We treat strokes remotely for regional hospitals and build our own equipment. We need the bedside unit of an endovascular catheter robot; the console and power cart exist.

1. Move three nested catheters, up to 2.7 mm across, and one 0.014-inch guidewire in, out and round without limit. Strokes, outermost first: at least 200, 400, 550 and 650 mm, at 80 mm/s. Rotation: 150°/s, and 300°/s for the wire.
2. Push or pull 12 N on a catheter and 5 N on the wire. Force is measured at each device, and none may buckle outside the patient.
3. Whatever touches the devices is single-use. A device's drive parts can be changed without opening the sterile barrier. A catheter already in the patient can be laid in or freed.
4. Accept Luer hubs to ISO 80369-7, up to 45 by 24 mm, and an introducer hub of 11 by 22 mm.
5. Mount on a 25 by 10 mm side rail, perhaps worn, with 400 mm free. It stands 20 mm off a foam-cored table top, 30 mm thick, and flush with its upper face. Damage neither.
6. Work parallel to the table up to 500 mm in from its edge. Bring the introducer to 200 mm above the table top, and raise the whole body 130 mm, wherever it stands over the table.
7. One person positions it without tools. It stays put when power fails, yet 120 N at its patient end pushes it aside. No single electrical fault may free it (IEC 60601-1).
8. Run from the cart's isolated 24 V, 400 W supply through one cable.
9. Body no longer than 1.6 m; mass 42 kg; carries 2 kg of disposables.
10. Withstand saline and wiped disinfectant, with no other cable exposed.
11. We need 25 a year. This is premium equipment: reliability comes before cost.
12. The maker has a general machine and sheet-metal shop with printing and plastics forming, and suppliers for castings, mouldings, extrusions, gears, springs, welding and electronics.

# The design

**Four devices in 1.6 m**

Driving the catheters between rollers would give a short unit. But at a friction of 0.1 on a wet shaft, 12 N needs 12 / (2 × 0.1) = 60 N of squeeze on a soft tube. I hold each catheter by its hub instead, on a carriage that travels.

Tracks laid end to end need 200 + 400 + 550 + 650 = 1,800 mm for the strokes alone, so four carriages share two 12 mm ball rails. The first stands 170 mm from the nose and the others follow at 134, 134 and 124. The wire's 750 mm stroke and 88 mm of tail bring the body to 1,400. The price is that a catheter has its full stroke only when the carriages behind it have drawn back.

**Pushing without buckling**

Each carriage has a 22 mm gearmotor with a brake. Its 24-tooth, module 0.5 pinion runs on one stainless rack. A turn is 37.7 mm, so 100 mm/s needs 159 rpm. The drive is rated at 30 N. I allow 10 N of drag, and 1.3 kg × 9.81 × sin 30° = 6 N when drawing back at full tilt, which leaves 14 N.

Telescopic supports would use up track length. One slit Pebax tube, 4 mm outside and 3 inside, runs from the introducer to the tail under a 35 N spring. Each carriage opens it and leads it round the cassette at R32, a strain of 2 / 32 = 6%. I estimate that friction leaves 18 N of tension in the front span.

A load cell carries only the neck with its motors, the dock, adapter and cassette. A separate shroud takes the drag of tube and seals, so the cell reads the device, plus the friction of the next one in its valve, and a share of weight that must be subtracted when the beam tilts.

**Rolling and feeding**

A 16 mm motor under each dock turns a hollow spindle through 1:1 mitre gears. The wire has a second motor, which drives a nip inside the turning gripper. Both motors together roll the wire; the second alone feeds it. Two 8 N springs press the nip with 16 × 13 / 7.4 = 28 N, so at a friction of 0.25 the wire slips at 7 N.

**A barrier that nothing drives through**

Film pinned to a moving carriage can tear. Here a silicone drape lies still on the deck, with two overlapping lips over the slot. A film bag for body, arm and handle is to be bonded to its rim, and isn't detailed yet. A hood on each carriage parts the lips, and an adapter with sealed drive stubs caps the dock. The cassette sits on the adapter and can be changed alone. Hoods, adapters and cassettes are printed in clear resin, because the 25 sets delivered with the units don't pay for moulds with curved, undercut channels. Regular supplies for treatment need a costing of their own.

**An arm that gravity doesn't move**

Head, beam and disposables come to about 30 kg. On a joint with a horizontal axis they would pull 30 × 9.81 × 0.41 = 121 N m, and would need balancing springs. Three vertical axes carry no such torque when the table is level.

Each joint has a crossed-roller bearing, 35 by 95 by 15, and a 50:1 strain-wave reducer that can be driven backward. A 1.6 N m brake on the reducer's input holds 80 N m at the joint. Squeezing a grip frees the brakes. The links are 225 and 185 long, milled from 6061, and screwed lids close them against twist.

**Height and tilt**

The lift stands outside the table. Arm and disposables weigh about 424 N. Stretched along the table, they tilt the 55 mm quill with an estimated 303 N m. Bushes 108 apart then see 2.8 kN each, and at a friction of 0.08 they add 449 N. The screw must give 873 N, and is rated at 900. The quill is 7075, hard-anodised and polished, and runs in grease.

Height alone leaves the introducer too high, so the beam also tilts 30° nose down. A 100:1 drive gives 47 N m. An estimated 23 kg centred 200 mm from the pivot asks 45, so mass and centre must be weighed before release. The chin rises at 30°, so it lies level at full tilt.

**A rail that must not twist**

At full reach the overhang about the rail is an estimated 230 N m. Even shared between both sides, that puts 115,000 / (0.258 × 25 × 10²) = 178 MPa of shear in the rail, past the yield of soft stainless steel. So a fork grips the table top 80 mm further in and turns the moment into 2.9 kN. Bevelled jaws take up a worn rail.

**Beam and skins**

The spine is a 6063 extrusion, 1,258 long. Its closed cells can't be milled at that length, and the seats of rails and rack are cut in one set-up. The shoulders are extruded too. The ABS belly and polycarbonate cover are vacuum-formed, with walls that lean 3° or more to leave the tool. Nose and tail caps, head shells and handle shells are sintered PA12, which needs no tooling. The joints' shafts are turned stainless steel. Motors, reducers, bearings, rails, brakes and valves are bought.

**Cables and single faults**

A 7 mm trunk runs through the hollow joints. Four flat flex loops roll under a roof in the spine at R21, about 105 times their thickness. A swing brake opens only if two separate grip contacts agree: one acts through the controllers, the other through a relay. Release also works with the stop button pressed.

**Assembly and service**

Clamp and lift go on first, then the three bench-built joints, links and head. The beam is dowelled and bolted to the pitch hub with four M8 screws. Carriages go in from above, before shoulders and belly close the beam. The main board is reached through a hatch in the belly. The sterile set then goes on, held mostly by magnets, and the cover closes over it.

**Check against the brief**

- Strokes: met at 250, 450, 650 and 750 mm, in sequence. Speeds of 100 mm/s, 180°/s and 360°/s: met by calculation, as a roll motor gives up to 7,500 / 29 = 259 rpm and the wire asks 60. Rotation has no stop, and a 2.7 mm catheter passes the narrowest bore, 2.9.
- Force: 14 N on a catheter and 7 N on the wire by calculation; grip, drag and buckling to be tested.
- Single use: met, as the devices touch only the sterile set; how its printed resin is sterilised, and whether it suits contact with blood, has to be settled. Cassette change behind the barrier: met on the deck, but the film bag is still to be detailed, and the reused cover needs a sterile wrap. Laying in and freeing: met in part. The path is open from above, but a catheter nested in another runs through that one's closed spindle and valve, so it is laid in or freed together with that cassette. The wire must be drawn out backward through the opened nip. Is that enough, or must spindle and valve open sideways?
- Hubs: met for Luer hubs whose wings lie on the rear half, as the 45 by 24 bay narrows toward the front; the holder takes 11 by 22. For wings farther forward the tube must turn aside sooner, which lengthens the body.
- Rail: met for length, 350 mm over the clamp's levers. The pad presses 2,900 / 1,963 = 1.5 MPa on the foam-cored top; to be tested. Light foams crush at about that, so the pad must grow unless the table's maker allows it. Rail and studs have to be worked out for the same 2.9 kN.
- Reach: met, 607 mm in from the edge with both links straight across.
- Introducer height: met at 173 mm, lift down and beam at 30°. The chin is then only 123 mm above the table, so staff must raise the lift before tilting over a patient. Pressure strips must stop tilt and descent at a touch, at a force still to be tested: one under the chin, and others under links and belly, which come down first when the beam is level.
- Rise: met for stroke, at 150 mm. The force is to be tested, as 873 N of 900 leaves only 3%, and without grease the lift needs about 1,100 N of its 1,130 N peak. The finer screw named under single faults helps: at a thread friction of 0.1 the same torque lifts 14 × (0.091 + 0.1) / (15 × (0.042 + 0.1)) = 1.26 times as much.
- Positioning by one person: the arm needs no tools, and its hand force is to be tested. Missed for moving the clamp along the rail, as the fork's two thrust screws need a hex key. Both need hand knobs, the upper one flat enough to lie under the mattress. Holding without power: by brakes, to be tested. Pushing aside: not shown. It takes 80 / 0.858 = 93 N at the nose with the beam level and 80 / 0.8 = 100 N at full tilt, before reducer friction; to be tested. If the reducer passes back less than 83%, 120 N won't do, and the yaw brake needs weaker springs.
- Single faults: the swing brakes have two channels. The lift has one brake, and its screw locks itself only while the thread's friction is above 4 / (π × 14) = 0.09, which grease may undercut. A Tr16 × 2 screw must replace it: that one locks above 2 / (π × 15) = 0.04, to be tested in grease, but halves the speed. The pitch brake has one switch, so a short there leaves only motor and reducer to hold the beam; to be tested to IEC 60601-1. It needs a second switch in series, on its own contact in the tilt key, and another core in both the trunk and the handle's cable, where all are taken.
- Supply: met. With lift and pitch at peak and the rest at their rating, the motors take 11.7 A, or 281 W. The motor feed is fused at 10 A and the logic feed at 5, together 360 W. So arm and carriages must not all run at once, which the controllers have yet to prevent.
- Length: met, 1,417 mm over the stop button.
- Mass: missed. The pieces add up to an estimated 47.5 kg, mostly beam and head. 5.5 kg must go. Spine and head core weigh an estimated 9 kg together and can't give all of it, so shoulders, links and clamp must lighten too; the stiffness left has to be worked out.
- Disposables: 0.5 kg on each of four docks is counted in the lift's load, so the verdict waits for the lift's test.
- One exposed cable: met, as all leads past the supply socket run inside. Saline and disinfectant: to be tested.
- Volume: met, with three extrusion dies and three forming tools, but no injection moulds. Reliability: not shown; the lives of flex loops, lift bushes, gears and brakes have to be worked out, then tested. Cost: not costed.

The changes named here aren't in the model that follows yet, and release waits for all of them.

design.py (build123d, millimetres) builds the pieces and their assembly, and ends with product, the parts list, where each made piece names the folder of its shop programs. Its other words: bodies: what moves as one, the first standing still; joins: how the copies of a body hold; joints: a tree, each at 0 in the pose drawn; stops: copies that meet at the end of a range; couples: gears, screws, belts and cables; springs: their two ends; cables: drawn only; order: each copy with the way it comes from, and how far; show: about six seconds of the product at work; stands: false if it is held, hung or bolted down; mounted: what a wall, door or bench holds; bends: pressed aside as the other moves; yearly: how many are made in a year; spec: the ratings, loads, sizes and flows of such a product; drives: what moves each axis; tools: tool points with their payload; unit: two parts of one bought reducer or screw. Part 1 of 7:

FILE: design.py
"""Bedside unit of a neuro-endovascular robot: a drive beam with four carriages on a five-axis positioning arm."""

import math
from functools import cache

from build123d import *


# ---- Beam: y from the nose, x toward the handle, z from the deck
DECK = 610  # above the foot of the lift
LENGTH, HALF, SHOULDER_R = 1400, 100, 25
WALL, SKIN = 3, 2.2  # of the printed and formed covers, and of the extruded shoulders
DECK_HALF, SEAM = 98.5, -58
KEEL, KEEL_HALF, KEEL_R = -100, 97.5, 8
BELLY, BELLY_HALF, BELLY_R, BELLY_RAMP = -133, 93.5, 9, (283, 375)
NOSE_DEPTH, TAIL_START, TAIL_R = -40, 1378, 8
NOSE_END = 104  # the seam between printed nose and formed shell
BAND_START, BAND_FAR, BAND_BEVEL = 70, -75, ((70, -39), (101, SEAM))
NOSE_OVAL, NOSE_OVAL_Z, NOSE_RING = (178, 26), -22, 2.5
SIDE_LIGHT_Y, SIDE_LIGHT_Z = 34, -26  # on both sides
NOSE_SEAM, SEAM_LINE = ((67, -49), (67, -64), (88, -64)), 0.6  # a fine line in each flank of the nose
STRIP = (60, 5, 3)  # short light guides: length, width, thickness
GAP = 0.3  # between covers
NOSE_ROOM = 0.8  # ahead of the shoulders: it takes up what spine, bulkheads and shoulders scatter in length

# ---- Black cover and lid
COVER_HALF, COVER_Y, COVER_WALL = 56, (1, 1399), 2
COVER_DRAFT = 3  # formed walls lean so that they leave the tool
ROOF, CROWN = ((0, 33), (28, 26.5), (58, 12)), 32.4
FACET, FACET_BLEND = ((4, 14), (70, 32)), 30
LID_HALF, LID_Y, LID_Z, LID_R, LID_BEVEL = 36, (78, 1372), (33.5, 45), 24, 5
HATCH_HALF, HATCH_Y = 27, (86, 1363)
LID_SLIT = (25, 245, 110, 2)  # x, y, length, width
FOOT_STEPS, PLINTH_BLEND = (5.4, 3.8, 2.2), ((19.5, 6), (22, 2.6), (24.2, 0.8), (26.6, -0.2))  # heights of the fine steps round the foot; height and flare of the blend under the lid
# Notches in the cover's rim, so that it lifts off a catheter that is in the patient: middle, width, height
PORT, TAIL_PORT, SIDE_PORT = (0, 6, 7), (0, 12, 26), (28, 6, 6)  # for the sheath, for the wire's dispenser tube and the flush lines, and for the sheath's side arm

# ---- Handle
HANDLE_Z, HANDLE_TOP, HANDLE_BOTTOM, HANDLE_R, SHELL = -82, -66, -98, 10, 2.5
HANDLE_OUT, HANDLE_IN = 187, 163
BOW_OUTER = ((70, 260, 0), (HANDLE_OUT, 377, 130), (HANDLE_OUT, 970, 130), (70, 1100, 0))  # x, y, corner radius
BOW_INNER = ((70, 945, 0), (106, 945, 14), (130, 876, 14), (HANDLE_IN, 862, 14), (HANDLE_IN, 452, 14), (146, 444, 14), (112, 402, 14), (70, 402, 0))
POD_Y, POD_LONG, POD_IN, POD_R, POD_TOP = 671, 142, 116, 24, -60
HANDLE_CUTS = (0, POD_Y - 76, POD_Y + 76, LENGTH)  # three sections, each of which fits the printer
LIGHT_T = 4
KNOB_X, KNOB_D, KNOB_Z, KNOB_NECK, KNOB_FLUTES, WELL_D, WELL_Z = 152, 41, (-52, -28), 30, 24, 48, -64
WELL_RIM, COLLAR_TOP, POD_BLEND, BEZEL_SCREW_AT = 2, POD_TOP + 1, 5, (19.5, 40)  # the screw: radius and heading
COLLAR = ((0, WELL_Z - SHELL), (WELL_D / 2 + 5.5, WELL_Z - SHELL), (WELL_D / 2 + 5.5, WELL_Z - 1), (WELL_D / 2 + 3.6, COLLAR_TOP, WELL_RIM), (WELL_D / 2, COLLAR_TOP, WELL_RIM), (WELL_D / 2, WELL_Z), (0, WELL_Z))
GRIP_Y, GRIP, GRIP_IN = (POD_Y - 135, POD_Y + 135), (100, 20), 153
PAD_Z, PAD_T, PAD_R = -63, 2, 9
PADS = (((117, 336), (164, 390), (164, 450), (117, 400)), ((115, 942), (149, 914), (149, 982), (115, 1010)))

# ---- Arm
COLUMN_AT, COLUMN_D, COLUMN_TOP, RING_H = (-262, 858), 114, 621, 13
LINK_1, LINK_1_HEADING, LINK_1_HALF, LINK_1_Z = 225, 100, 48, (356, 415)
LINK_2, LINK_2_HEADING, LINK_2_HALF, LINK_2_Z = 185, -28, 62, (459, 498)
LINK_LIGHTS = (47, -4)  # middle of each link's light guide, from the link's first axis
YAW_Z = 502
TOWER, TOWER_HEADING = 240, 102  # from the base axis to the lift, which stands outside the table
PITCH_Y, PITCH_Z = 629, DECK - 60
HEAD_X, HEAD_R, HEAD_WIDE, HEAD_END, HEAD_CHIN = (-206, -150), 60, -104, 255, -48  # y and z from the pitch axis
HEAD_SWEEP, HEAD_EDGE = ((-150, 58), (-138, 121), (HEAD_WIDE, 172)), 3
BARREL_R, BARREL_X = 54, (-149.5, -101)

# ---- Screws: size -> pitch, clearance hole, head, counterbore
PITCH = {2: 0.4, 3: 0.5, 4: 0.7, 5: 0.8, 6: 1, 8: 1.25, 10: 1.5}
CLEAR = {2: 2.4, 3: 3.4, 4: 4.5, 5: 5.5, 6: 6.6, 8: 9, 10: 10.5}
HEAD = {2: 3.8, 3: 5.5, 4: 7, 5: 8.5, 6: 10, 8: 13, 10: 16}
SINK = {2: 4.3, 3: 6.1, 4: 7.6, 5: 9.5, 6: 10.8}
TAPPING = {2.2: (4.2, 1.8, 1.8), 2.9: (5.5, 2.4, 2.3)}  # head, head height, pilot hole
C, LEAD_IN = 0.5, 0.4  # chamfers of turned and of milled seats
TIGHT, EASY = -0.02, 0.03  # reamed holes, from the size of their pin
SNUG = -0.01  # seats of ball bearings, K7 and k5


def polar(radius, angle):
    return radius * math.cos(math.radians(angle)), radius * math.sin(math.radians(angle))


def circle_of(count, radius, first=0, centre=(0, 0)):
    return [tuple(c + p for c, p in zip(centre, polar(radius, first + 360 * k / count))) for k in range(count)]


def grid(us, vs):
    return [(u, v) for u in us for v in vs]


# ---- Table clamp, about the lift's axis, with the table on +x
R = COLUMN_D / 2
TABLE_RAIL, TABLE_RAIL_X, TABLE_RAIL_TOP = (10, 25, 274), 85, 130  # European operating table side rail, 25 x 10
RAIL_BACK, RAIL_FOOT = TABLE_RAIL_X + TABLE_RAIL[0], TABLE_RAIL_TOP - TABLE_RAIL[1]
CLAMP_X, CLAMP_HALF, CLAMP_Z, CLAMP_BORE, SPIGOT_TOP, SPIGOT_ROOM = (54, 102), 135, (106, 143), 80, 120, 128
# The body hangs on the rail by a bevelled hook. Two jaws with the same bevel draw the rail against the body's face, without play
HOOK, HOOK_ROOM, HOOK_ANGLE = 4, 2, 30  # how far a lip reaches behind the rail, the room beyond the rail's edge, the bevel
TAKE_UP = 4  # a jaw can close so much further: a worn rail with edges of R1.5 asks 3.1
HOOK_X, JAW_X = ([RAIL_BACK + reach * math.tan(math.radians(HOOK_ANGLE)) for reach in (-room, HOOK)] for room in (HOOK_ROOM, TAKE_UP))
JAW_HALF, JAW_FOOT, JAW_DROP, HEEL_X, HEEL_TOP = 15, 82, 6, 41, 128  # dropped, the jaws let the clamp slide along the rail
LEVERS, LEVER_SCREW, LEVER_CLIP = grid((76,), (-105, 105)), 80, (10, 16, 0.8)  # the clip keeps a lever down, so that it drives its jaw both ways
# A fork on the body grips the table top, under the mattress, between two thrust screws. So the arm's overhang, 230 N m at most, is a couple of 2.9 kN between top and rail, and doesn't twist the rail
TABLE_X, TABLE_HALF, TABLE_Z, RAIL_STUDS = (115, 205), 45, (100, TABLE_RAIL_TOP), grid((-30, 30), ((RAIL_FOOT + TABLE_RAIL_TOP) / 2,))
FORK_X, FORK_HALF, FORK_T, FORK_TIP_R, FORK_POST, FORK_SCREWS, FORK_TAP = (60, CLAMP_X[1]), 42, 16, 12, TABLE_RAIL_X - 1, grid((76,), (-20, 20)), 20
THRUST_AT, THRUST_PAD, THRUST_SCREW, THRUST_ROOM = (170, 0), (50, 8), (10, 22), 5  # the pad's diameter and height; thread and length; how far each screw backs off
FORK_ARMS = (CLAMP_Z[1], TABLE_Z[0] - THRUST_PAD[1] - THRUST_ROOM - FORK_T)  # undersides of the upper and the lower arm

# ---- Swing joint, the same for base, elbow and yaw: z from its output face; profiles are radius, z, chamfer
# The shaft back-drives a flat strain wave reducer, and a small brake holds the reducer's input: 1.6 N m x 50 = 80 N m
SWING_RATIO, SWING_RING, SWING_RING_Z, SWING_COVER, SWING_HUB_Z, INPUT_HUB, INPUT_FLAT = 50, (65, 85), (-53, -46), 81, (-45.5, -35), (21, 27), 12.5  # ring and hub: bore, diameter
SWING_BRAKE_D, SWING_ENCODER, SWING_ROOM = 66, (20, 32, 48), 87  # the encoder's bore, ring and case; the bore that takes the joint's back
BEARING_Z, SEAL_Z, CAM_Z, BRAKE_Z, ENCODER_Z = (-26, -11), (-10, -2), (-35, -27), (-72, -58), (-80, -72)
HOUSING_PROFILE = ((47.5, -1, C), (R, -1, C), (R, -45, C), (44.95, -45), (44.95, -48, C), (SWING_RING[1] / 2 + 0.03, -48, C), (SWING_RING[1] / 2 + 0.03, SWING_RING_Z[1]), (SWING_RING[0] / 2, SWING_RING_Z[1], C),
                   (SWING_RING[0] / 2, -26, C), (47.5, -26))
SHAFT_PROFILE = ((8, 3, 1), (11.97, 3, C), (11.97, 0), (37.5, 0, C), (37.5, -10, C), (27, -10), (27, -11), (17.5, -11), (17.5, -27, C), (14.98, -27), (14.98, SWING_HUB_Z[0], C),
                 (9.98, SWING_HUB_Z[0]), (9.98, ENCODER_Z[0], C), (8, ENCODER_Z[0], C))
HOUSING_SCREWS, OUTER_SCREWS, INNER_SCREWS = circle_of(6, 52.25, 30), circle_of(8, 41.5, 22.5), circle_of(8, 22.5, 22.5)
FLANGE_SCREWS, FLANGE_DOWEL = circle_of(6, 32.5, 30), (32.5, 0)
SWING_RING_SCREWS, BRAKE_SCREWS, BRAKE_SINK, ENCODER_SCREWS = circle_of(12, 37.5, 15), circle_of(3, 29.5, 60), 2, circle_of(2, 20.5, 90)
SWING_KEY, SWING_KEY_AT = (18, 8, 7), (11, -36)  # DIN 6885 B 8 x 7 x 18, in the stop cam and the reducer's hub; seat's floor, middle
SWING_KEYWAY = ((0, SWING_KEY_AT[1] - 1), SWING_KEY[0] + 10, SWING_KEY[1])  # middle, length, width: it runs out at the shoulder
LINER_Z = (ENCODER_Z[0], 8)
STOP_PIN_R, STOP_PIN_Z = 23, -31
BASE_SWING, ELBOW_SWING, YAW_SWING, BASE_MIDDLE = 90, 135, 90, 60
FLOOR, SEAT = 5, 8  # of the link cores: under the boards, under the joint screws
LINK_BOARD, COVER_SCREWS, LINK_WALL = 100, grid((70, 140), (14,)), 6
END_SCREW = (0, LINK_1_Z[0] + 44)  # in the round end of the lower link's cover
COVER_TIPS = LINK_1 - 35  # its sides end square at the elbow, not in a feather edge
YAW_BOSS, YAW_RIB, YAW_WAY = 78, 12, (-60 - LINK_2_HEADING, LINK_2_Z[0] + 15, 12)  # the trunk's hole in the boss: heading, height, diameter
YAW_SCREWS, YAW_DOWEL = circle_of(6, FLANGE_DOWEL[0], 30 - LINK_2_HEADING, (LINK_2, 0)), circle_of(1, FLANGE_DOWEL[0], -LINK_2_HEADING, (LINK_2, 0))

# ---- Lids: screwed on, they close the links, the head's core and the base bracket to boxes that bear torsion
LID_T, LID_SINK, LID_TAP = 3, 5.5, 6  # thickness, top below a link cover's top, depth of the threads
CORE_HALVES = [half - SHELL - GAP for half in (LINK_1_HALF, LINK_2_HALF)]
LINK_RIMS = [zs[1] - LID_SINK - LID_T for zs in (LINK_1_Z, LINK_2_Z)]
LINK_LID_SCREWS = [grid([first + pitch * k for k in range(count)], (-reach, reach)) + [polar(reach, a) for a in (135, 225)]
                   for first, pitch, count, reach in ((10, 38, 5, CORE_HALVES[0] - LINK_WALL / 2), (15, 42, 5, CORE_HALVES[1] - LINK_WALL / 2))]
LINK_LID_SCREWS[1] += [(LINK_2 - x, y) for x, y in LINK_LID_SCREWS[1][-2:]]
LAMP_WAYS = [(x + STRIP[0] / 2 + 3, 0) for x in LINK_LIGHTS]

# ---- Lift, about its own axis
LIFT, QUILL_R, QUILL_Z, QUILL_FLANGE = 150, 27.5, (53, 343), (78, 10)
QUILL_FOOT, QUILL_NECK = QUILL_Z[0], QUILL_Z[1] - QUILL_FLANGE[1]
QUILL_PROFILE = ((21.5, QUILL_FOOT, C), (QUILL_R - 0.04, QUILL_FOOT, 1), (QUILL_R - 0.04, QUILL_NECK), (QUILL_FLANGE[0] / 2 - 0.03, QUILL_NECK, C), (QUILL_FLANGE[0] / 2 - 0.03, QUILL_Z[1], C),
                 (12, QUILL_Z[1], C), (12, QUILL_NECK), (21.5, QUILL_NECK))
GUIDE_R, GUIDE_Z, GUIDE_FLANGE, BUSH_LONG = 40, (CLAMP_Z[1] - 4, QUILL_NECK - 2), (CLAMP_Z[1], CLAMP_Z[1] + 10), 20
# Short bushes stand at the two ends of the quill's overlap, and run in lithium grease on its polished hard coat
BUSHES_Z = (QUILL_FOOT + LIFT, GUIDE_Z[1] - BUSH_LONG)
GUIDE_PROFILE = ((30, GUIDE_Z[1], 1), (GUIDE_R, GUIDE_Z[1], 1), (GUIDE_R, GUIDE_FLANGE[1]), (R, GUIDE_FLANGE[1], 1), (R, GUIDE_FLANGE[0], C), (CLAMP_BORE / 2 - 0.03, GUIDE_FLANGE[0]), (CLAMP_BORE / 2 - 0.03, GUIDE_Z[0], C),
                 (33, GUIDE_Z[0], C), (33, BUSHES_Z[0]), (30, BUSHES_Z[0], 1), (30, BUSHES_Z[0] + BUSH_LONG), (28, BUSHES_Z[0] + BUSH_LONG), (28, BUSHES_Z[1]), (30, BUSHES_Z[1]))
GUIDE_SCREWS, GUIDE_SCREW_SEAT = circle_of(6, 47.5), CLAMP_Z[1] - 15
# The key is a wedge in a V keyway; its flange is lapped at assembly until the quill runs without side play
GUIDE_KEY, GUIDE_KEY_Z, KEYWAY_FLOOR, KEY_ANGLE = (36, 10), 267, 24.5, 30
KEY_TAPER, KEY_FLANGE, KEY_FLANGE_X, GUIDE_KEY_SCREWS = 2, (56, 14), (35, 39.4), grid((0,), (-22.5, 22.5))  # the wedge loses KEY_TAPER on each side down to the keyway's floor
KEY_SHOULDER = KEYWAY_FLOOR + KEY_TAPER / math.tan(math.radians(KEY_ANGLE))
SKIRT_D, SKIRT_Z = (83, 88), (GUIDE_FLANGE[1] + 25, QUILL_Z[1] - 2)  # it covers the quill at every height, and leaves room for a finger above the flange
SKIRT_PROFILE = tuple((SKIRT_D[i] / 2, SKIRT_Z[k], C) for i, k in ((0, 0), (1, 0), (1, 1), (0, 1)))
NUT_HEADING, NUT_SCREWS = 120, [polar(24.5, a) for a in (100, 140, 280, 320)]
PLATE_Z = (23, 37)
SCREW_SEAT = (22 + SNUG) / 2  # bearings 71900
PLATE_PROFILE = ((SCREW_SEAT, PLATE_Z[1], C), (54.9, PLATE_Z[1], C), (54.9, PLATE_Z[0], C), (SCREW_SEAT, PLATE_Z[0], C), (SCREW_SEAT, PLATE_Z[0] + 6), (9.5, PLATE_Z[0] + 6), (9.5, PLATE_Z[1] - 6), (SCREW_SEAT, PLATE_Z[1] - 6))
TUBE_WALL, TUBE_SCREWS, TUBE_SCREWS_Z = 2, (90, 210, 270), (sum(PLATE_Z) / 2, (CLAMP_Z[0] + SPIGOT_TOP) / 2)
TUBE_BORE, TUBE_SEAT = 109, R - TUBE_WALL
TUBE_PROFILE = ((TUBE_SEAT, PLATE_Z[0], C), (R, PLATE_Z[0]), (R, SPIGOT_TOP), (TUBE_SEAT, SPIGOT_TOP, C),
                (TUBE_SEAT, CLAMP_Z[0]), (TUBE_BORE / 2, CLAMP_Z[0]), (TUBE_BORE / 2, PLATE_Z[1]), (TUBE_SEAT, PLATE_Z[1]))
LIFT_MODULE, LIFT_TEETH, LIFT_GEAR_Z, LEAD, BACKLASH = 1, (20, 62), (15, 22), 4, 0.08
LIFT_MOTOR_HEADING, LIFT_MOTOR_ROOM = 150, 27
LIFT_MOTOR_AT = polar(LIFT_MODULE * sum(LIFT_TEETH) / 2, LIFT_MOTOR_HEADING)
LIFT_MOTOR_SCREWS = circle_of(3, 9.5, LIFT_MOTOR_HEADING + 60, LIFT_MOTOR_AT)
PINION_TIP, WHEEL_TIP = (LIFT_MODULE * (teeth / 2 + 1) for teeth in LIFT_TEETH)
WHEEL_PROFILE = ((5.01, LIFT_GEAR_Z[0], 0.3), (WHEEL_TIP, LIFT_GEAR_Z[0]), (WHEEL_TIP, LIFT_GEAR_Z[1]), (6.6, LIFT_GEAR_Z[1]), (6.6, PLATE_Z[0]), (5.01, PLATE_Z[0], 0.3))
LIFT_PINION_PROFILE = ((3.01, LIFT_GEAR_Z[0] - 6, 0.3), (7, LIFT_GEAR_Z[0] - 6, 0.3), (7, LIFT_GEAR_Z[0]), (PINION_TIP, LIFT_GEAR_Z[0]), (PINION_TIP, LIFT_GEAR_Z[1]), (3.01, LIFT_GEAR_Z[1], 0.3))
GEAR_CAP_Z, GEAR_CAP_SCREWS, SCREW_END, WHEEL_KEY_Z = 4, circle_of(2, 42, LIFT_MOTOR_HEADING + 90), 4.5, 19.3

# ---- Base bracket: from the base axis, x toward the lift
BASE_Z, BASE_HALF, BASE_ROOF, BASE_SEAT = (262, 353), 45, 5, LINK_1_Z[0] - 45
CUP_D, BASE_ROOM, BASE_BOARD, BASE_STEP = SKIRT_D[1] + 0.2, (64, 190), 108, R + 1
BASE_ARCH, LEAD_WAY, SOCKET_AT = (30, BASE_SEAT - 14), ((TOWER - 27, 0), 86, 16), (175, 290)  # half width and top of the way to the joint; middle, length and width of the way to the quill
BASE_JOINT_SCREWS = circle_of(6, 52.25, 30 + BASE_MIDDLE - TOWER_HEADING)
QUILL_SCREWS, QUILL_DOWEL = circle_of(6, FLANGE_DOWEL[0], 30 + TOWER_HEADING), polar(FLANGE_DOWEL[0], TOWER_HEADING)  # about the quill
BASE_LID_SCREWS = grid((70, 107, 144, 181), (LINK_WALL / 2 - BASE_HALF, BASE_HALF - LINK_WALL / 2)) + [polar(50, a) for a in (60, 120, 180, 240, 300)]

# ---- Column and head; the head's y and z run from the pitch axis
COLUMN_FOOT, RING_Z, COLUMN_FLAT = YAW_Z + 45, COLUMN_TOP - RING_H, 52
COLUMN_PROFILE = ((45, COLUMN_FOOT, C), (R, COLUMN_FOOT, C), (R, RING_Z), (54.4, RING_Z), (54.4, RING_Z + 1.5, C), (22, RING_Z + 1.5, C), (22, RING_Z - 6, C), (41, RING_Z - 6), (41, COLUMN_FOOT + 8.5, C),
                  (43, COLUMN_FOOT + 8.5), (43, COLUMN_FOOT + 3.5, C), (45, COLUMN_FOOT + 3.5))
RING_PROFILE = ((54.5, RING_Z), (R, RING_Z), (R, COLUMN_TOP, C), (54.5, COLUMN_TOP))
CAP_PROFILE = ((0, RING_Z + 1.5), (35, RING_Z + 1.5, C), (35, COLUMN_TOP - 3), (54.4, COLUMN_TOP - 3), (54.4, COLUMN_TOP, 0.3), (0, COLUMN_TOP))
CAP_SCREWS = circle_of(2, 27)
HEAD_REACH = COLUMN_AT[1] - PITCH_Y
PAD_SCREWS, PAD_DOWELS, PAD_WAY = grid((-14, 14), (9, 43)), grid((-14, 14), (26,)), (0, 44)
CORE_X, CORE_FLOOR, CORE_WEB, HEAD_BOARD = (-202, -153), -197, (-178, -172), (138, 8)
CORE_ROOM, PAD_FLOOR, PAD_START = (66, (-38, 51)), -187, 172  # the floor is thick where the column's pad stands on it
HEAD_LID_X, HEAD_LID_START, HEAD_LID_SCREWS = -158, 62, grid((75, 117, 159, 201, 243), (-41.5, 54))
HEAD_SCREWS, MOTOR_WAY, BACK_WAY = grid((90, 145), (-28, 36)), ((48, 0), 60, 9, 11), ((50, 0), 70, 18, 14)  # ways: middle, length, width, depth
REDUCER_CIRCLE, PITCH_STOP_HEADING = 43, 247.5
REDUCER_X, REDUCER_SCREWS, OUTPUT_X, OUTPUT_SCREWS = (-147, -115), circle_of(8, REDUCER_CIRCLE, PITCH_STOP_HEADING), -112, circle_of(6, 23)
PITCH_BRAKE_X, PITCH_BRAKE_SCREWS, PITCH_ENCODER_SCREWS = (-188, -178), circle_of(3, 24, 60), circle_of(2, 16, 90)
ROTOR_JOURNAL = (17 - SNUG) / 2
ROTOR_BORE, GUARD_X = 12, (-193.5, REDUCER_X[1])  # a guard sleeve, which turns only with the beam, keeps the trunk off the spinning shaft
ROTOR_PROFILE = ((ROTOR_BORE / 2, -193, C), (7.99, -193, C), (7.99, -177.5), (ROTOR_JOURNAL, -177.5, 0.3), (ROTOR_JOURNAL, -172), (9.9, -172), (9.9, -171), (11.98, -171, C), (11.98, -155, C), (9.9, -155), (9.9, -153), (ROTOR_JOURNAL, -153), (ROTOR_JOURNAL, -147.5, 0.3), (7.99, -147.5), (7.99, -132, C), (ROTOR_BORE / 2, -132, C))
ROTOR_FLAT, ROTOR_FLATS = 7, ((-193, -178), (-147, -132))
ROTOR_SEAT = 26 + SNUG  # bearings 6803
MOTOR_CAP_PROFILE = ((ROTOR_SEAT / 2, -154, C), (29.97, -154, 0.3), (29.97, CORE_X[1]), (48, CORE_X[1], C), (48, REDUCER_X[0], C), (31.97, REDUCER_X[0]), (31.97, -145.5, C), (11.5, -145.5, C), (11.5, -148), (ROTOR_SEAT / 2, -148))
SPINE_HALF = 92
HUB_PROFILE = ((10, -114, C), (14.97, -114, C), (14.97, OUTPUT_X), (35, OUTPUT_X, C), (35, -109), (48, -109, C), (48, -SPINE_HALF, C), (10, -SPINE_HALF, 2))
HUB_SCREWS, HUB_DOWELS = [polar(40, a) for a in (25, 60, 120, 155)], [polar(40, a) for a in (200, 340)]
BARREL_SCREWS, BARREL_SCREW_X, PITCH_RANGE = (180, 270), -105, 30
# A steel sleeve under the reducer's first screw stands in a notch in the hub's back, and stops the pitch a little past each end of its range
PITCH_STOP, OVERRUN, NOTCH_X, NOTCH_R = (4.3, 9, 10), 2, (-109, -100), 5  # the sleeve: bore, diameter, length
NOTCH_ENDS = (PITCH_STOP_HEADING - PITCH_RANGE - OVERRUN, PITCH_STOP_HEADING + OVERRUN)
# The trunk has six cores of 0.5 mm2 and six of 0.25 mm2. A blister on the head's far face gives it room to turn into the pitch axis at three diameters' radius
TRUNK, BLISTER_Y, BLISTER_SIZE, BLISTER_HIGH = 7, 36, (100, 26), 15

# ---- Spine
SPINE_Y, SPINE_BOTTOM, SPINE_FLOOR, SPINE_SIDE, SPINE_SKIN = (112, 1370), -96, -81, 8, 2.5
NEAR_TOP, FAR_TOP, LEDGE_X, LEDGE_Z, RAIL_X, RAIL_Z = -52, -17, -62, -62, 42, -80
NEAR_WALL, NEAR_PAD = 4, -67  # the near wall is thick only up to the handle's screws
WINDOWS_Y, WINDOW_LONG, WINDOW_Z = (285, 455, 850, 1030, 1195), 140, (-56, -26)  # they lighten the far wall
RAIL_Y, RAIL_PITCH, RAIL = (140, 1340), 25, (12, 8)  # 12 mm miniature guide: M3 at 25, blocks with holes 20 x 20
RAIL_HOLES = [RAIL_Y[0] + RAIL_PITCH * (k + 0.5) for k in range(48)]
RAIL_SCREWS = grid((-RAIL_X, RAIL_X), RAIL_HOLES[::2])
MODULE, PINION_TEETH, RACK_TEETH, RACK_START, RACK_X, RACK_LINE = 0.5, 24, 748, 185, (-81, -72, -65), -54
RACK_SCREWS = [(-76.5, 205 + 162 * k) for k in range(8)]
SCALE_X, SCALE_Y = -21, (125, 1300)
BULKHEAD_T, BULKHEAD_SCREWS = 8, grid((-RAIL_X, RAIL_X), (-88,)) + [(-88, -60), (88, -75)]
END_CAP_SCREWS, BUFFER_AT, STOP_BUTTON_Z = grid((-28, 28), (-12,)) + grid((-20, 20), (-72,)), (RAIL_X, -64), -40
KEEL_SCREWS, BELLY_SCREWS = grid((-RAIL_X, RAIL_X), (RAIL_HOLES[1],)), grid((-RAIL_X, RAIL_X), RAIL_HOLES[13::16])
SERVICE_SCREWS, SERVICE_OPENING, SERVICE_HATCH = grid((-RAIL_X, RAIL_X), RAIL_HOLES[19:28:8]), (112, 152), (128, 220, 2)  # under the main board
SIDE_SCREW, SIDE_SCREW_SEAT = (1348, -72), 97.6  # sunk into the lower shell at its tail end
SHOULDER_SCREWS, LIP_X = grid((200, 370, 540, 940, 1280), (-41,)), -38  # none behind the head, so the shoulder comes off with the beam on its arm
BAND_CORNERS = grid((-44, 44), (SPINE_Y[0] - BULKHEAD_T / 2, SPINE_Y[1] + BULKHEAD_T / 2))
BAND_SCREWS = BAND_CORNERS + grid((-44,), (425, 741, 1057))
HINGE_Y = (260, 720, 1180)
DECK_MAGNETS = grid((44,), (425, 1057)) + grid((-44,), HINGE_Y)
SLOT_HALF, SLOT_Y, LIP_HALF = 16, (95, 1361), 23
HUB_OPENING, FLOOR_WAYS, TRUNK_WAY = 98, [(20, 650), (20, 805)], (-66, -76)
# The four flex loops lie one inside the other in a trough that is sunk to the spine's bottom skin. A roof holds their bends to a hundred times their thickness
LOOP, LOOP_X, LOOP_BENDS = (16, 0.2), 67.5, (745, 775, 805, 985)  # width and thickness; the trough's middle; places of the bends
LOOP_CORNER, LOOP_FOLD = 10, 3  # radii of a loop's fixed ends: of the corners in its outline, and of its tightest bend
TROUGH_FLOOR, ROOF_Z, ROOF_X, ROOF_LIP = SPINE_BOTTOM + SPINE_SKIN, -45, (56.5, 77), 2  # the roof's underside, its free edge and its web, and the lip along that edge
RIB_T, RIB_TOP = 2.2, TROUGH_FLOOR + 4
LOOP_RIBS = [LOOP_X + side * (LOOP[0] / 2 + GAP + RIB_T / 2) for side in (-1, 1)]
LOOP_SLOT, LOOP_SLOT_SIZE, HANDLE_LANE = (68.5, 672), (30, 14), 81

# ---- Boards
BOARD_T, SPACER = 1.6, 4
DRIVE_BOARD, DRIVE_BOARD_HOLES = (66, 66), grid((-29, 29), (-29, 29))
MAIN_BOARD, MAIN_BOARD_HOLES, MAIN_BOARD_Y = (96, 112), grid((-RAIL_X, RAIL_X), (-50, 50)), RAIL_HOLES[23]
HANDLE_BOARD, HANDLE_BOARD_HOLES, HANDLE_BOARD_AT = (40, 76), grid((-16, 16), (-34, 34)), (143, POD_Y, -88)
# A flex loop's tails lie in locking ZIF sockets at the boards' edges: Molex 200528-0150, 15 ways at 1.0, for a tail of 16 x 0.3
ZIF_Z, ZIF_REACH = BOARD_T + 0.8, 5  # height of the tail in its socket; from the socket's middle to the end of the tail's stiffener
PLUGS = {"Drive board": {"bus in": (-25, 0), "bus out": (20.5, 0), "loop": (29.2, 0), "motor 1": (-16, 29), "motor 2": (0, 29), "motor 3": (16, 29), "brake 1": (-29, 18), "brake 2": (29, 18),
                         "lights": (28.5, -18), "load cell": (-28.5, -18), **{f"sensor {k + 1}": (12 * k - 18, -28.5) for k in range(4)}},
         "Main board": {"trunk": (36, -31), **{f"loop {k + 1}": (-44.2, 23 * (k - 1.5)) for k in range(4)}, "nose": (-20, -51), "stop": (-20, 51), "handle": (-32.5, 51)},
         "Handle board": {"bus": (8, 26), "rear keypad": (-8, 26), "front keypad": (0, -27), "grips": (15.5, 12), "lights": (15.5, 1), "knob": (15.5, -12), "enable": (15.5, -23.5), "pod keys": (-15.5, -12)}}

# ---- Carriages: y from each one's middle
STATIONS, STROKES = (170, 304, 438, 562), (250, 450, 650, 750)  # they stand fully advanced, and draw back by their strokes
CARRIAGE_X, CARRIAGE_HALF, CARRIAGE_Z, CARRIAGE_BOARD = (-59, 57), 50, (-67, -61), (46, -15)
# The board stands on two posts and on the loop bracket, whose shelf passes over the trough's roof; the loop is bonded under the bracket's tongue, which runs below the roof.
# Ahead of the tongue the loop turns aside, rises through the shelf, runs under the board and comes round its edge into the socket, inside the way of the band's hook
LOOP_SOCKET, RISER_SLOT = [a + b for a, b in zip(CARRIAGE_BOARD, PLUGS["Drive board"]["loop"])], (4, LOOP[0] + 2)
BOARD_POST, SHELF_Z, SHELF_Y, TONGUE_Z, LOOP_WALL = 28, (-42, -39), (-49, 18), (-50.5, -47.7), ((46, 54), (-49, -22))
TONGUE_Y = [LOOP_SOCKET[1] + LOOP_CORNER + y for y in (0, 12)]
CARRIAGE_BOARD_Z, LOOP_BRACKET_SCREWS = CARRIAGE_Z[1] + BOARD_POST, grid((sum(LOOP_WALL[0]) / 2,), (-42, -28))
BOARD_POSTS, SHELF_SCREWS = ([(x + CARRIAGE_BOARD[0], y + CARRIAGE_BOARD[1]) for x, y in DRIVE_BOARD_HOLES if x * side > 0] for side in (-1, 1))
BLOCK_HOLES = grid((-10, 10), (-10, 10))
BLOCK_SCREWS = [(x + u, v) for x in (-RAIL_X, RAIL_X) for u, v in BLOCK_HOLES]
TRAVEL_AT, BRACKET_X, BRACKET_TOP = (32, RACK_LINE + MODULE * PINION_TEETH / 2), (-58, -50), -36
TRAVEL_SCREWS, BRACKET_SCREWS = circle_of(3, 9.25, 90), grid((sum(BRACKET_X) / 2,), (TRAVEL_AT[0] - 14, TRAVEL_AT[0] + 14))
PINION_PROFILE = ((2.01, 0, 0.3), (6.5, 0), (6.5, 6), (5, 6), (5, 12, 0.3), (2.01, 12, 0.3))
CELL_SCREWS, READER_SCREWS = grid((0,), (6, 14)), grid((SCALE_X,), (-38, -22))
NECK_HALF, NECK_Y, NECK_Z, NECK_R = 9, (-51, 26), (-16, 3), 4
ROLL_AT, FEED_AT, SMALL_MOTOR_SCREWS = (0, -10), (0, -40), grid((0,), (-6.5, 6.5))
# Only neck, dock, adapter and cassette stand on the load cell. A shroud on the carriage carries the tube guide; FREE of air lies between the two
FREE, SHROUD_WALL, SHROUD_Z, SHROUD_Y, PROW, CURB_TOP = 0.7, 1.5, (-16, 0.5), (-71, 46), 17, 2.4
SHROUD_HALF, SHROUD_POSTS, POST_D, POST_TOP = NECK_HALF + FREE + SHROUD_WALL, grid((-19.5,), (-45.5, 12)), 9, -15
PEGS, PEG_TOP = grid((0,), (-59, 34)), 6
DOCK_X, DOCK_Y, DOCK_TOP, DOCK_SCREWS = (-8.5, 10.5), (-49.5, 19.5), 9, [(-4.5, -29.5), (6, 15)]  # narrower than the shroud, so that the guide's boot passes over it
DOCK_PLAN = ((DOCK_X[0], DOCK_Y[0], 8.4), (DOCK_X[1], DOCK_Y[0], 8.4), (DOCK_X[1], DOCK_Y[1], 3), (1.7, DOCK_Y[1], 2), (DOCK_X[0], 0, 8))
DOCK_PINS, DOCK_MAGNETS, PIN_SOCKET = [(-5.5, -23.5), (8, 1.5)], [(4.5, -25), (0, 5.5)], (3.2, 4.8, 6.3)  # bore, mouth, depth
# The first pin places adapter and cassette, and the second only clocks them: its socket, and the cassette's hole over it, are oblong along the line of the two
PIN_SLOT, PIN_LINE = 0.6, math.degrees(math.atan2(DOCK_PINS[1][1] - DOCK_PINS[0][1], DOCK_PINS[1][0] - DOCK_PINS[0][0]))
# A coupler slides on its motor's flatted shaft. A blade that misses its slot presses it down, and it springs up at the motor's first half turn
COUPLER_Z, COUPLER_R, COUPLER_BORE, COUPLER_COLLAR, COUPLER_SEAT, COUPLER_PIN_AT = (-10, 8.8), 4, 3 + EASY, 5, 3.5, (1.78, -8.5)
COUPLER_PROFILE = ((COUPLER_BORE / 2, COUPLER_Z[0], 0.3), (COUPLER_R, COUPLER_Z[0], 0.3), (COUPLER_R, NECK_Z[1] - 1.5), (COUPLER_COLLAR, NECK_Z[1] - 1.5), (COUPLER_COLLAR, NECK_Z[1]), (COUPLER_R, NECK_Z[1]),
                   (COUPLER_R, COUPLER_Z[1], 0.3), (0, COUPLER_Z[1]), (0, COUPLER_SEAT), (COUPLER_BORE / 2, COUPLER_SEAT))
COUPLER_SLOT, COUPLER_PIN, SMALL_SHAFT = (6.4, 2, 3.2), (1.5, 6), (3, 11)
COUPLER_FLATS, COUPLER_FLATS_TOP = 5.5, -6.5  # across two flats, on which the drill for the pin starts and ends square
COUPLER_SPRING = {"wire": 0.35, "outer": 2.8, "active_coils": 10, "free_length": 11, "fitted_length": COUPLER_SEAT - NECK_Z[0] - SMALL_SHAFT[1]}  # 2 N, and 5 N pressed down

# ---- Single-use sterile set
# The barrier has three parts, and no film passes through a drive. The drape lies still on the deck, and its two lips overlap over the slot. Each tube guide is a hood: its boot goes down
# round the shroud and parts the lips, and its curb stands round the dock. An adapter caps the dock and reaches down over the curb; it has blind sockets for the pins, and a sealed stub for each coupler
DRAPE_HALF, DRAPE_Y, DRAPE_T, DRAPE_LAP = 34, (10, 1394), 0.5, 3
HOOD_WALL, HOOD_AIR, BOOT_FIT, BOOT_Z, GUIDE_FLOOR, SKIRT_FOOT = 1, 0.6, 0.3, (-14, 2), (NECK_Z[1] + FREE, 4.9), 5.5
ADAPTER_TOP, ADAPTER_RIM, TOWER_D, TOWER_TOP, SEAL_BOSS, STUB_SEAL = 11.6, 2 * (HOOD_AIR + HOOD_WALL), 5.4, 16.2, (15, 14), (8, 12, 3)  # the rim: how far it stands out from the dock
DEVICE_Z, CASSETTE_FLOOR, CASSETTE_TOP, CASSETTE_WALL, BOX_HALF, GEAR_WAY = 27, 13.1, 37, 1.5, 12, 20.4  # ahead of the Luer cone it is open, for a hub of 45 with wings of 24 on its rear half
MITRE, MITRE_SEAT, JOURNAL_D = (0.8, 20, 12, 10), 3.02, 6.3  # module, teeth, from the apex to the hub's back, hub
JOURNALS, CRADLES, FEED_JOURNAL = ((-27, -22.2), (0, 4)), ((0, 3), (12.5, 15.5)), (-53, -50)
BLADE_Z, BLADE_T, BLADE_POINT, STUB_LAND, STUB_BOSS = (6, DOCK_TOP), 1.9, 0.6, (STUB_SEAL[0], 13), (13.2, 18)  # the seal's land and the boss: diameter, top
ROLL_STUB_PROFILE = ((0, BLADE_Z[0]), (2.5, BLADE_Z[0], BLADE_POINT), (2.5, BLADE_Z[1]), (STUB_LAND[0] / 2, BLADE_Z[1]), (STUB_LAND[0] / 2, STUB_LAND[1] - 0.2, 0.3), (MITRE_SEAT, STUB_LAND[1] - 0.2),
                     (MITRE_SEAT, 20, 0.3), (0, 20))
KNURLS = {"Roll stub": (15.5, 19.5), "Spindle": (-21, -16.5)}  # straight knurls under the gears, drawn plain
LUER_TIP, LUER_ROOT, SPINDLE_END, VALVE_JOURNAL = -38, -30.5, -4, (6, -15)  # the spindle's second journal runs in the valve, on both sides of the seal: diameter, start
HUB_SPINDLE_PROFILE = ((1.45, LUER_TIP), (2, LUER_TIP), (2.22, LUER_ROOT), (4.5, LUER_ROOT, 0.3), (4.5, JOURNALS[0][0] - 0.2), (MITRE_SEAT, JOURNALS[0][0] - 0.2),
                       (MITRE_SEAT, VALVE_JOURNAL[1] - C), (VALVE_JOURNAL[0] / 2, VALVE_JOURNAL[1]), (VALVE_JOURNAL[0] / 2, SPINDLE_END, 0.3), (1.45, SPINDLE_END))  # male Luer cone, ISO 80369-7
LUER_COLLAR = ((3.95, LUER_TIP + 2.1, 0.3), (5.5, LUER_TIP + 2.1, C), (5.5, JOURNALS[0][0] - 0.4), (4.55, JOURNALS[0][0] - 0.4), (4.55, LUER_ROOT - 0.1), (3.95, LUER_ROOT - 0.1))  # lock collar, ISO 80369-7; its thread is drawn plain
# O-ring 4.5 x 1, oiled with silicone and squeezed 25%; 13% on the open side with the spindle against the bore and the thinnest cord
SEAL_GROOVE, SEAL_ROOT, VALVE_BORE, VALVE_Y, VALVE_CAP = (-9.65, -8.35), 4.6, 6.1, (-14.5, 16.5), (11, 12)  # the cap: diameter, start
FLUSH_PORT = (5.5, 24, 30, 20)  # root, length, degrees aft and down: its female Luer stands free beside the cassette
# One slit tube, 4 x 3, runs from the sheath holder to the tail and keeps the devices from buckling. It is of Pebax 55D, oiled, with two aramid threads in its wall that bear the pull; its slit looks toward +x.
# At each carriage a guide leads it round the cassette, at 6% of strain, and a splayer in its bore holds the slit open and keeps it from turning
TUBE_D, TUBE_R, TUBE_LANE, CHANNEL, GUIDE_HALF, GUIDE_TOP = 4, 32, -16, (4.4, 3.2), 3.4, DEVICE_Z + 2.6  # channel: bore, mouth
TUBE_BEND = math.degrees(math.acos(1 + TUBE_LANE / 2 / TUBE_R))
TUBE_RUN = 2 * polar(TUBE_R, TUBE_BEND)[1]
GUIDES, WIRE_LANE_END = {"Catheter": (-92, 41, 3.2), "Wire": (-82, 41, 1)}, -20  # nose, tail, the device's slot
SPLAYER_T, SPLAYER_WAY, SPLAYER_R, SPLAYER_LONG, SPLAYER_REACH, SPLAYER_POINT, SPLAYER_ROOM = 0.3, 3, 0.6, 16, 6.5, 5, 2.6  # the room: from the axis to the guide, for the opened tube
# A square ferrule is bonded on each end of the tube. The front one bears on a shoulder of the sheath holder; at the tail a spring pulls the other with 35 N.
# With all four guides dragging it, the front span keeps 18 N, more than the 15 N of push that the load cells allow, and a carriage drags with 10 N at most
FERRULE, FERRULE_FIT, FERRULE_AT = (7, 6), 0.2, 23.6  # across and long; from the front of the introducer's hub

ANCHOR_Y, ANCHOR_Z, ANCHOR_WALL, ANCHOR_PEGS, ANCHOR_PIN_Y = (1362, 1393), 21, 3, grid((-13, 13), (1385.5,)), 1390.5  # the pin keeps spring and ferrule in while the tube is slack
TENSION_SPRING = {"wire": 1, "outer": 7, "active_coils": 7, "free_length": 22, "fitted_length": 16}
SHEATH_HUB, SHEATH_AT, SHEATH_SLOPE, SNAP = (11.2, 22.4), (17, 8.6), 17, 1.9  # room for an introducer's hub of 11 x 22; its front; the jaws' reach above its axis
HOLDER_END, HOLDER_PEGS, HOLDER_PEG_TOP = STATIONS[0] + GUIDES["Catheter"][0] - 1, grid((-13, 13), (50,)), 12
# The wire's one nip turns with the gripper, and a hollow shaft inside the spindle drives it: both motors together roll the wire, the feed motor alone feeds it
GRIPPER_D, GRIPPER_Y, GRIPPER_ROOM, GRIPPER_CHEEKS = 24, (4.3, 48), (8.3, 28), (-6, 8.2)
WIRE_SPINDLE_PROFILE = ((1.55, JOURNALS[0][0] - 0.9), (4.5, JOURNALS[0][0] - 0.9), (4.5, JOURNALS[0][0] - 0.2), (MITRE_SEAT, JOURNALS[0][0] - 0.2), (MITRE_SEAT, GRIPPER_ROOM[0], 0.3), (1.55, GRIPPER_ROOM[0]))
# The gripper's four small gears are of hardened stainless steel, oiled with silicone: the feed motor's peak puts 40 N, about 130 MPa, on a tooth
SMALL_MODULE, SPUR_TEETH, SPUR_Z, SMALL_APEX = 0.5, 18, (6, 8), 14.4
PRESS, GEAR_PRESS = 0.04, 0.015  # of the feed roller's hub, and of the steel gears
SHAFT_MITRE, CROSS_MITRE = (SMALL_MODULE, 16, 6, 6), (SMALL_MODULE, 16, SPUR_Z[1] + 0.1, 5)
NIP, ROLLER, WIRE_WAY = 3.7, (8, 6), 1.2  # half the distance of the two rollers: they press with 28 N, and hold a 0.014 inch wire by about 7 N
NIP_Y = SMALL_APEX + math.sqrt((SMALL_MODULE * SPUR_TEETH) ** 2 - NIP ** 2)
FEED_SHAFT, FEED_SHAFT_Y = (3, WIRE_WAY), (FEED_JOURNAL[0], 18)
FEED_SHAFT_PRESS = 0.08  # of its acetal gear: more than moulded bores scatter
LEVER_PIVOT, LEVER_END, LEVER_HALF, LEVER_OPEN = (6, 30), 46, 5.8, 10  # a thumb on the lever's end opens the nip
NIP_SPRINGS, SPRING_FLOOR = grid((-3.6, 3.6), (43,)), -9
NIP_SPRING = {"wire": 0.5, "outer": 4, "active_coils": 16, "free_length": 27, "fitted_length": 17}  # 8 N each

# ---- Inside the handle
CORE_Z, BRACKETS_Y, BRACKET_HALF, BRACKET_FACE, HANDLE_WAY = (-87, -77), (361, 995), 31, 103, (955, -73.5)
BRACKET_WINDOW = [(side * (BRACKET_HALF + 1), z) for side, z in ((-1, -96), (1, -96), (1, -68), (-1, -68))]
ROOT_SCREWS, CORE_SCREWS = grid((-21, 0, 21), (-75.5,)), grid((112,), (-18, 18))
SHELL_SCREWS = [(114, 322), *grid((174.5,), (470, 570, POD_Y - 25, POD_Y + 25, 772, 872)), (114, 1036)]
PAD_KEYS, PAD_LAMPS = [(126 + 14.5 * k, 382 + 15 * k) for k in range(3)] + [(125, 978)], [(127 + 14.5 * k, 400 + 15 * k) for k in range(3)] + [(125, 955)]
POD_KEYS, BATTERY_LAMP, KEY = grid((160,), (POD_Y - 43, POD_Y + 43)), (140, 957), (18, 7)
KNOB_PROFILE = ((10.5, WELL_Z + 2), (KNOB_NECK / 2, WELL_Z + 2, C), (KNOB_NECK / 2, KNOB_Z[0]), (KNOB_D / 2, KNOB_Z[0], C), (KNOB_D / 2, KNOB_Z[1], 1), (18.6, KNOB_Z[1]), (18.6, KNOB_Z[1] - 2), (3.02, KNOB_Z[1] - 2), (3.02, -57), (10.5, -57))
KNOB_SCREW_Z, FLUTE_D, FLUTES, BEZEL_SCREWS = -54.5, 6, circle_of(KNOB_FLUTES, KNOB_D / 2 + 2.6), circle_of(2, *BEZEL_SCREW_AT)

# ---- Gearmotors: diameter, length, pilot, shaft, screw, screw holes
SHAFT_FLAT = 0.5  # the pinions' set screws bear on it
LIFT_MOTOR_SIZE = (26, 105, 9.9, 6, 3, tuple(circle_of(3, 9.5, 60)))
TRAVEL_MOTOR_SIZE = (22, 100, 13.95, 4, 2, tuple(TRAVEL_SCREWS))
SMALL_MOTOR_SIZE = (16, 58, 6.95, 3, 2, tuple(SMALL_MOTOR_SCREWS))

# ---- Standard parts: name -> diameter, length
CAP_SCREW = {"Housing screw": (4, 45), "Outer ring screw": (4, 20), "Swing reducer screw": (3, 20), "Brake screw": (3, 16), "Encoder screw": (3, 12), "Quill screw": (5, 16), "Fork screw": (10, 70),
             "Inner ring screw": (4, 20), "Flange screw": (5, 16), "Board screw": (3, 10), "Guide screw": (6, 25), "Guide key screw": (3, 8), "Gear cap screw": (3, 12),
             "Lift motor screw": (3, 12), "Lead nut screw": (3, 12), "Column cap screw": (2, 16), "Head screw": (8, 35), "Reducer screw": (4, 50), "Pitch stop screw": (4, 60), "Pitch brake screw": (3, 16),
             "Pitch encoder screw": (2, 8), "Output screw": (5, 20), "Spine screw": (8, 20), "Rail screw": (3, 10), "Rack screw": (3, 8), "Bulkhead screw": (4, 16),
             "Band screw": (4, 8), "Block screw": (3, 6), "Read head screw": (3, 10), "Lower cell screw": (3, 12), "Upper cell screw": (3, 12), "Bracket screw": (3, 30), "Shroud screw": (3, 50),
             "Loop bracket screw": (3, 30), "Post screw": (3, 35), "Dock screw": (3, 8), "Travel motor screw": (2, 12), "Small motor screw": (2, 6), "Handle root screw": (6, 12), "Handle core screw": (5, 16)}
HIGH_TENSILE = ("Inner ring screw", "Outer ring screw", "Flange screw", "Quill screw", "Guide screw")  # class 12.9: they carry the arm's overhang
BUTTON_SCREW = {"Link cover screw": (3, 8), "Lid screw": (3, 8), "Tube screw": (4, 10), "Head shell screw": (3, 8), "Barrel screw": (3, 12), "Keel screw": (4, 12), "Service screw": (4, 45), "Belly screw": (4, 45),
                "Shoulder screw": (4, 12), "Side screw": (3, 12)}
TAPPING_SCREW = {"End cap screw": (2.9, 16), "Shelf screw": (2.9, 9.5), "Handle shell screw": (2.9, 19), "Handle board screw": (2.2, 6.5), "Bezel screw": (2.2, 6.5)}
SET_SCREW = {"Lift pinion screw": (3, 4), "Pinion screw": (3, 3), "Knob screw": (3, 10)}
PIN = {"Stop pin": (6, 32), "Flange dowel": (6, 12), "Quill dowel": (6, 12), "Head dowel": (6, 20), "Hub dowel": (6, 16), "Dock pin": (3, 12),
       "Anchor pin": (1.5, 10), "Idler pin": (1.5, 10), "Lever pin": (1.5, 20), "Roller pin": (2, 20), "Gripper pin": (2, 8)}
GROMMET = {"Lid grommet": (4, 6, LID_T), "Floor grommet": (11, 15, SPINE_SKIN), "Way grommet": (7, 10, 15)}  # bore, hole, length
SLEEVE = {"Shaft sleeve": (14, 16, LINER_Z[1] - LINER_Z[0]), "Head sleeve": (12, 13, 34), "Guard sleeve": (9.5, 11, GUARD_X[1] - GUARD_X[0]), "Guard bush": (11, 16, 10),
          "Spine sleeve": (16, 18, SPINE_SIDE), "Handle sleeve": (8, 10, SPINE_SIDE)}
MAGNET, THIN_MAGNET, DECK_MAGNET, PEG_MAGNET, LONG_PEG = (8, 3), (8, 2), (8, 6), (8, 8), (8, 20)
MAGNET_SEAT = MAGNET[0] + 0.1

UP = (Align.CENTER, Align.CENTER, Align.MIN)
DOWN = (Align.CENTER, Align.CENTER, Align.MAX)


# ================================================================ sketches and features
def level(z):
    return Plane.XY.offset(z)


def across(y):
    """A face that looks toward the nose, drawn in x and z."""
    return Plane.XZ.offset(-y)


def beside(x):
    """A face that looks toward the handle, drawn in y and z."""
    return Plane.YZ.offset(x)


def radial(radius, angle):
    """A face that looks away from the z axis, drawn in the tangent and z."""
    return Plane((*polar(radius, angle), 0), x_dir=(*polar(1, angle + 90), 0), z_dir=(*polar(1, angle), 0))


def shifted(spots, by):
    return [(u + by[0], v + by[1]) for u, v in spots]


def outline(corners, plane=Plane.XY, inset=0):
    """A closed sketch through corners (u, v) or (u, v, radius), set in by inset."""
    with BuildSketch(plane) as sketch:
        points = [c[:2] for c in corners]
        turning = sum(a[0] * b[1] - a[1] * b[0] for a, b in zip(points, points[1:] + points[:1]))
        Polygon(*(points if turning > 0 else points[::-1]), align=None)
        for u, v, radius in (c for c in corners if len(c) > 2 and c[2]):
            fillet(sketch.vertices().sort_by_distance((u, v, 0))[0], radius)
        if inset:
            offset(amount=-inset, kind=Kind.INTERSECTION)
    return sketch.sketch


def both_sides(corners):
    """The corners of a symmetric outline from those of its +u half."""
    return [*corners, *((-c[0], *c[1:]) for c in reversed(corners))]


def block(xs, ys, zs, mode=Mode.ADD, radius=0):
    with BuildSketch(level(zs[0])) as sketch:
        with Locations((sum(xs) / 2, sum(ys) / 2)):
            if radius:
                RectangleRounded(xs[1] - xs[0], ys[1] - ys[0], radius)
            else:
                Rectangle(xs[1] - xs[0], ys[1] - ys[0])
    extrude(sketch.sketch, zs[1] - zs[0], mode=mode)


def slot(plane, at, length, width, depth, angle=0, mode=Mode.SUBTRACT):
    """An oblong, or one at each of a list of spots, that goes depth into the plane."""
    with BuildSketch(plane) as sketch:
        with Locations(*(at if isinstance(at, list) else [at])):
            SlotOverall(length, width, rotation=angle)
    extrude(sketch.sketch, -depth, mode=mode)


def drill(plane, spots, d, depth):
    """Holes that go depth into the plane; a negative depth goes the other way."""
    with Locations(plane), Locations(*spots):
        Cylinder(d / 2, abs(depth), align=DOWN if depth > 0 else UP, mode=Mode.SUBTRACT)


def tap(plane, spots, size, depth):
    """Blind threads, drilled three pitches deeper."""
    drill(plane, spots, size, depth)
    drill(plane, spots, size - PITCH[size], depth + math.copysign(3 * PITCH[size], depth))


def lead_in(plane, spots, d, way=1):
    """A chamfer at the mouth of holes that go into the plane, or with way -1 the other way."""
    with Locations(plane), Locations(*spots):
        Cone(d / 2 - LEAD_IN * way, d / 2 + LEAD_IN * way, 2 * LEAD_IN, align=DOWN if way > 0 else UP, mode=Mode.SUBTRACT)


def counterbore(plane, spots, size, sink, depth):
    drill(plane, spots, CLEAR[size], depth)
    drill(plane, spots, SINK[size], sink)


def boss(plane, spots, d, height):
    with Locations(plane), Locations(*spots):
        Cylinder(d / 2, abs(height), align=UP if height > 0 else DOWN)


def disc(d, zs, bore=0):
    boss(level(zs[0]), [(0, 0)], d, zs[1] - zs[0])
    if bore:
        drill(level(zs[1]), [(0, 0)], bore, zs[1] - zs[0])


def chamfered(profile):
    """The points of a turned profile, with its chamfers."""
    points = []
    for before, (r, z, *size), after in zip((profile[-1], *profile), profile, (*profile[1:], profile[0])):
        for other in (before, after) if size else ():
            share = size[0] / math.dist((r, z), other[:2])
            points.append((r + (other[0] - r) * share, z + (other[1] - z) * share))
        points += [] if size else [(r, z)]
    return points


def turned(profile):
    revolve(outline(chamfered(profile), Plane.XZ), Axis.Z)


def tooth_half_angle(radius, module, teeth, backlash):
    involute = lambda angle: math.tan(angle) - angle
    base = module * teeth / 2 * math.cos(math.radians(20))
    return math.degrees((math.pi / 2 - backlash / module) / teeth + involute(math.radians(20)) - involute(math.acos(min(base / radius, 1))))


def cut_teeth(module, teeth, backlash, zs):
    """Involute tooth gaps, with a tooth on +x."""
    root, tip = module * (teeth / 2 - 1.25), module * (teeth / 2 + 1.2)
    flank = [(r, 180 / teeth - tooth_half_angle(r, module, teeth, backlash)) for r in (root + (tip - root) * k / 6 for k in range(7))]
    with BuildSketch() as gap:
        with BuildLine():
            left, right = (Spline(*[polar(r, side * a) for r, a in flank]) for side in (1, -1))
            Line(left @ 0, right @ 0)
            Line(left @ 1, right @ 1)
        make_face()
    with BuildSketch(level(zs[0])) as gaps:
        with PolarLocations(0, teeth, 180 / teeth):
            add(gap.sketch)
    extrude(gaps.sketch, zs[1] - zs[0], dir=(0, 0, 1), mode=Mode.SUBTRACT)
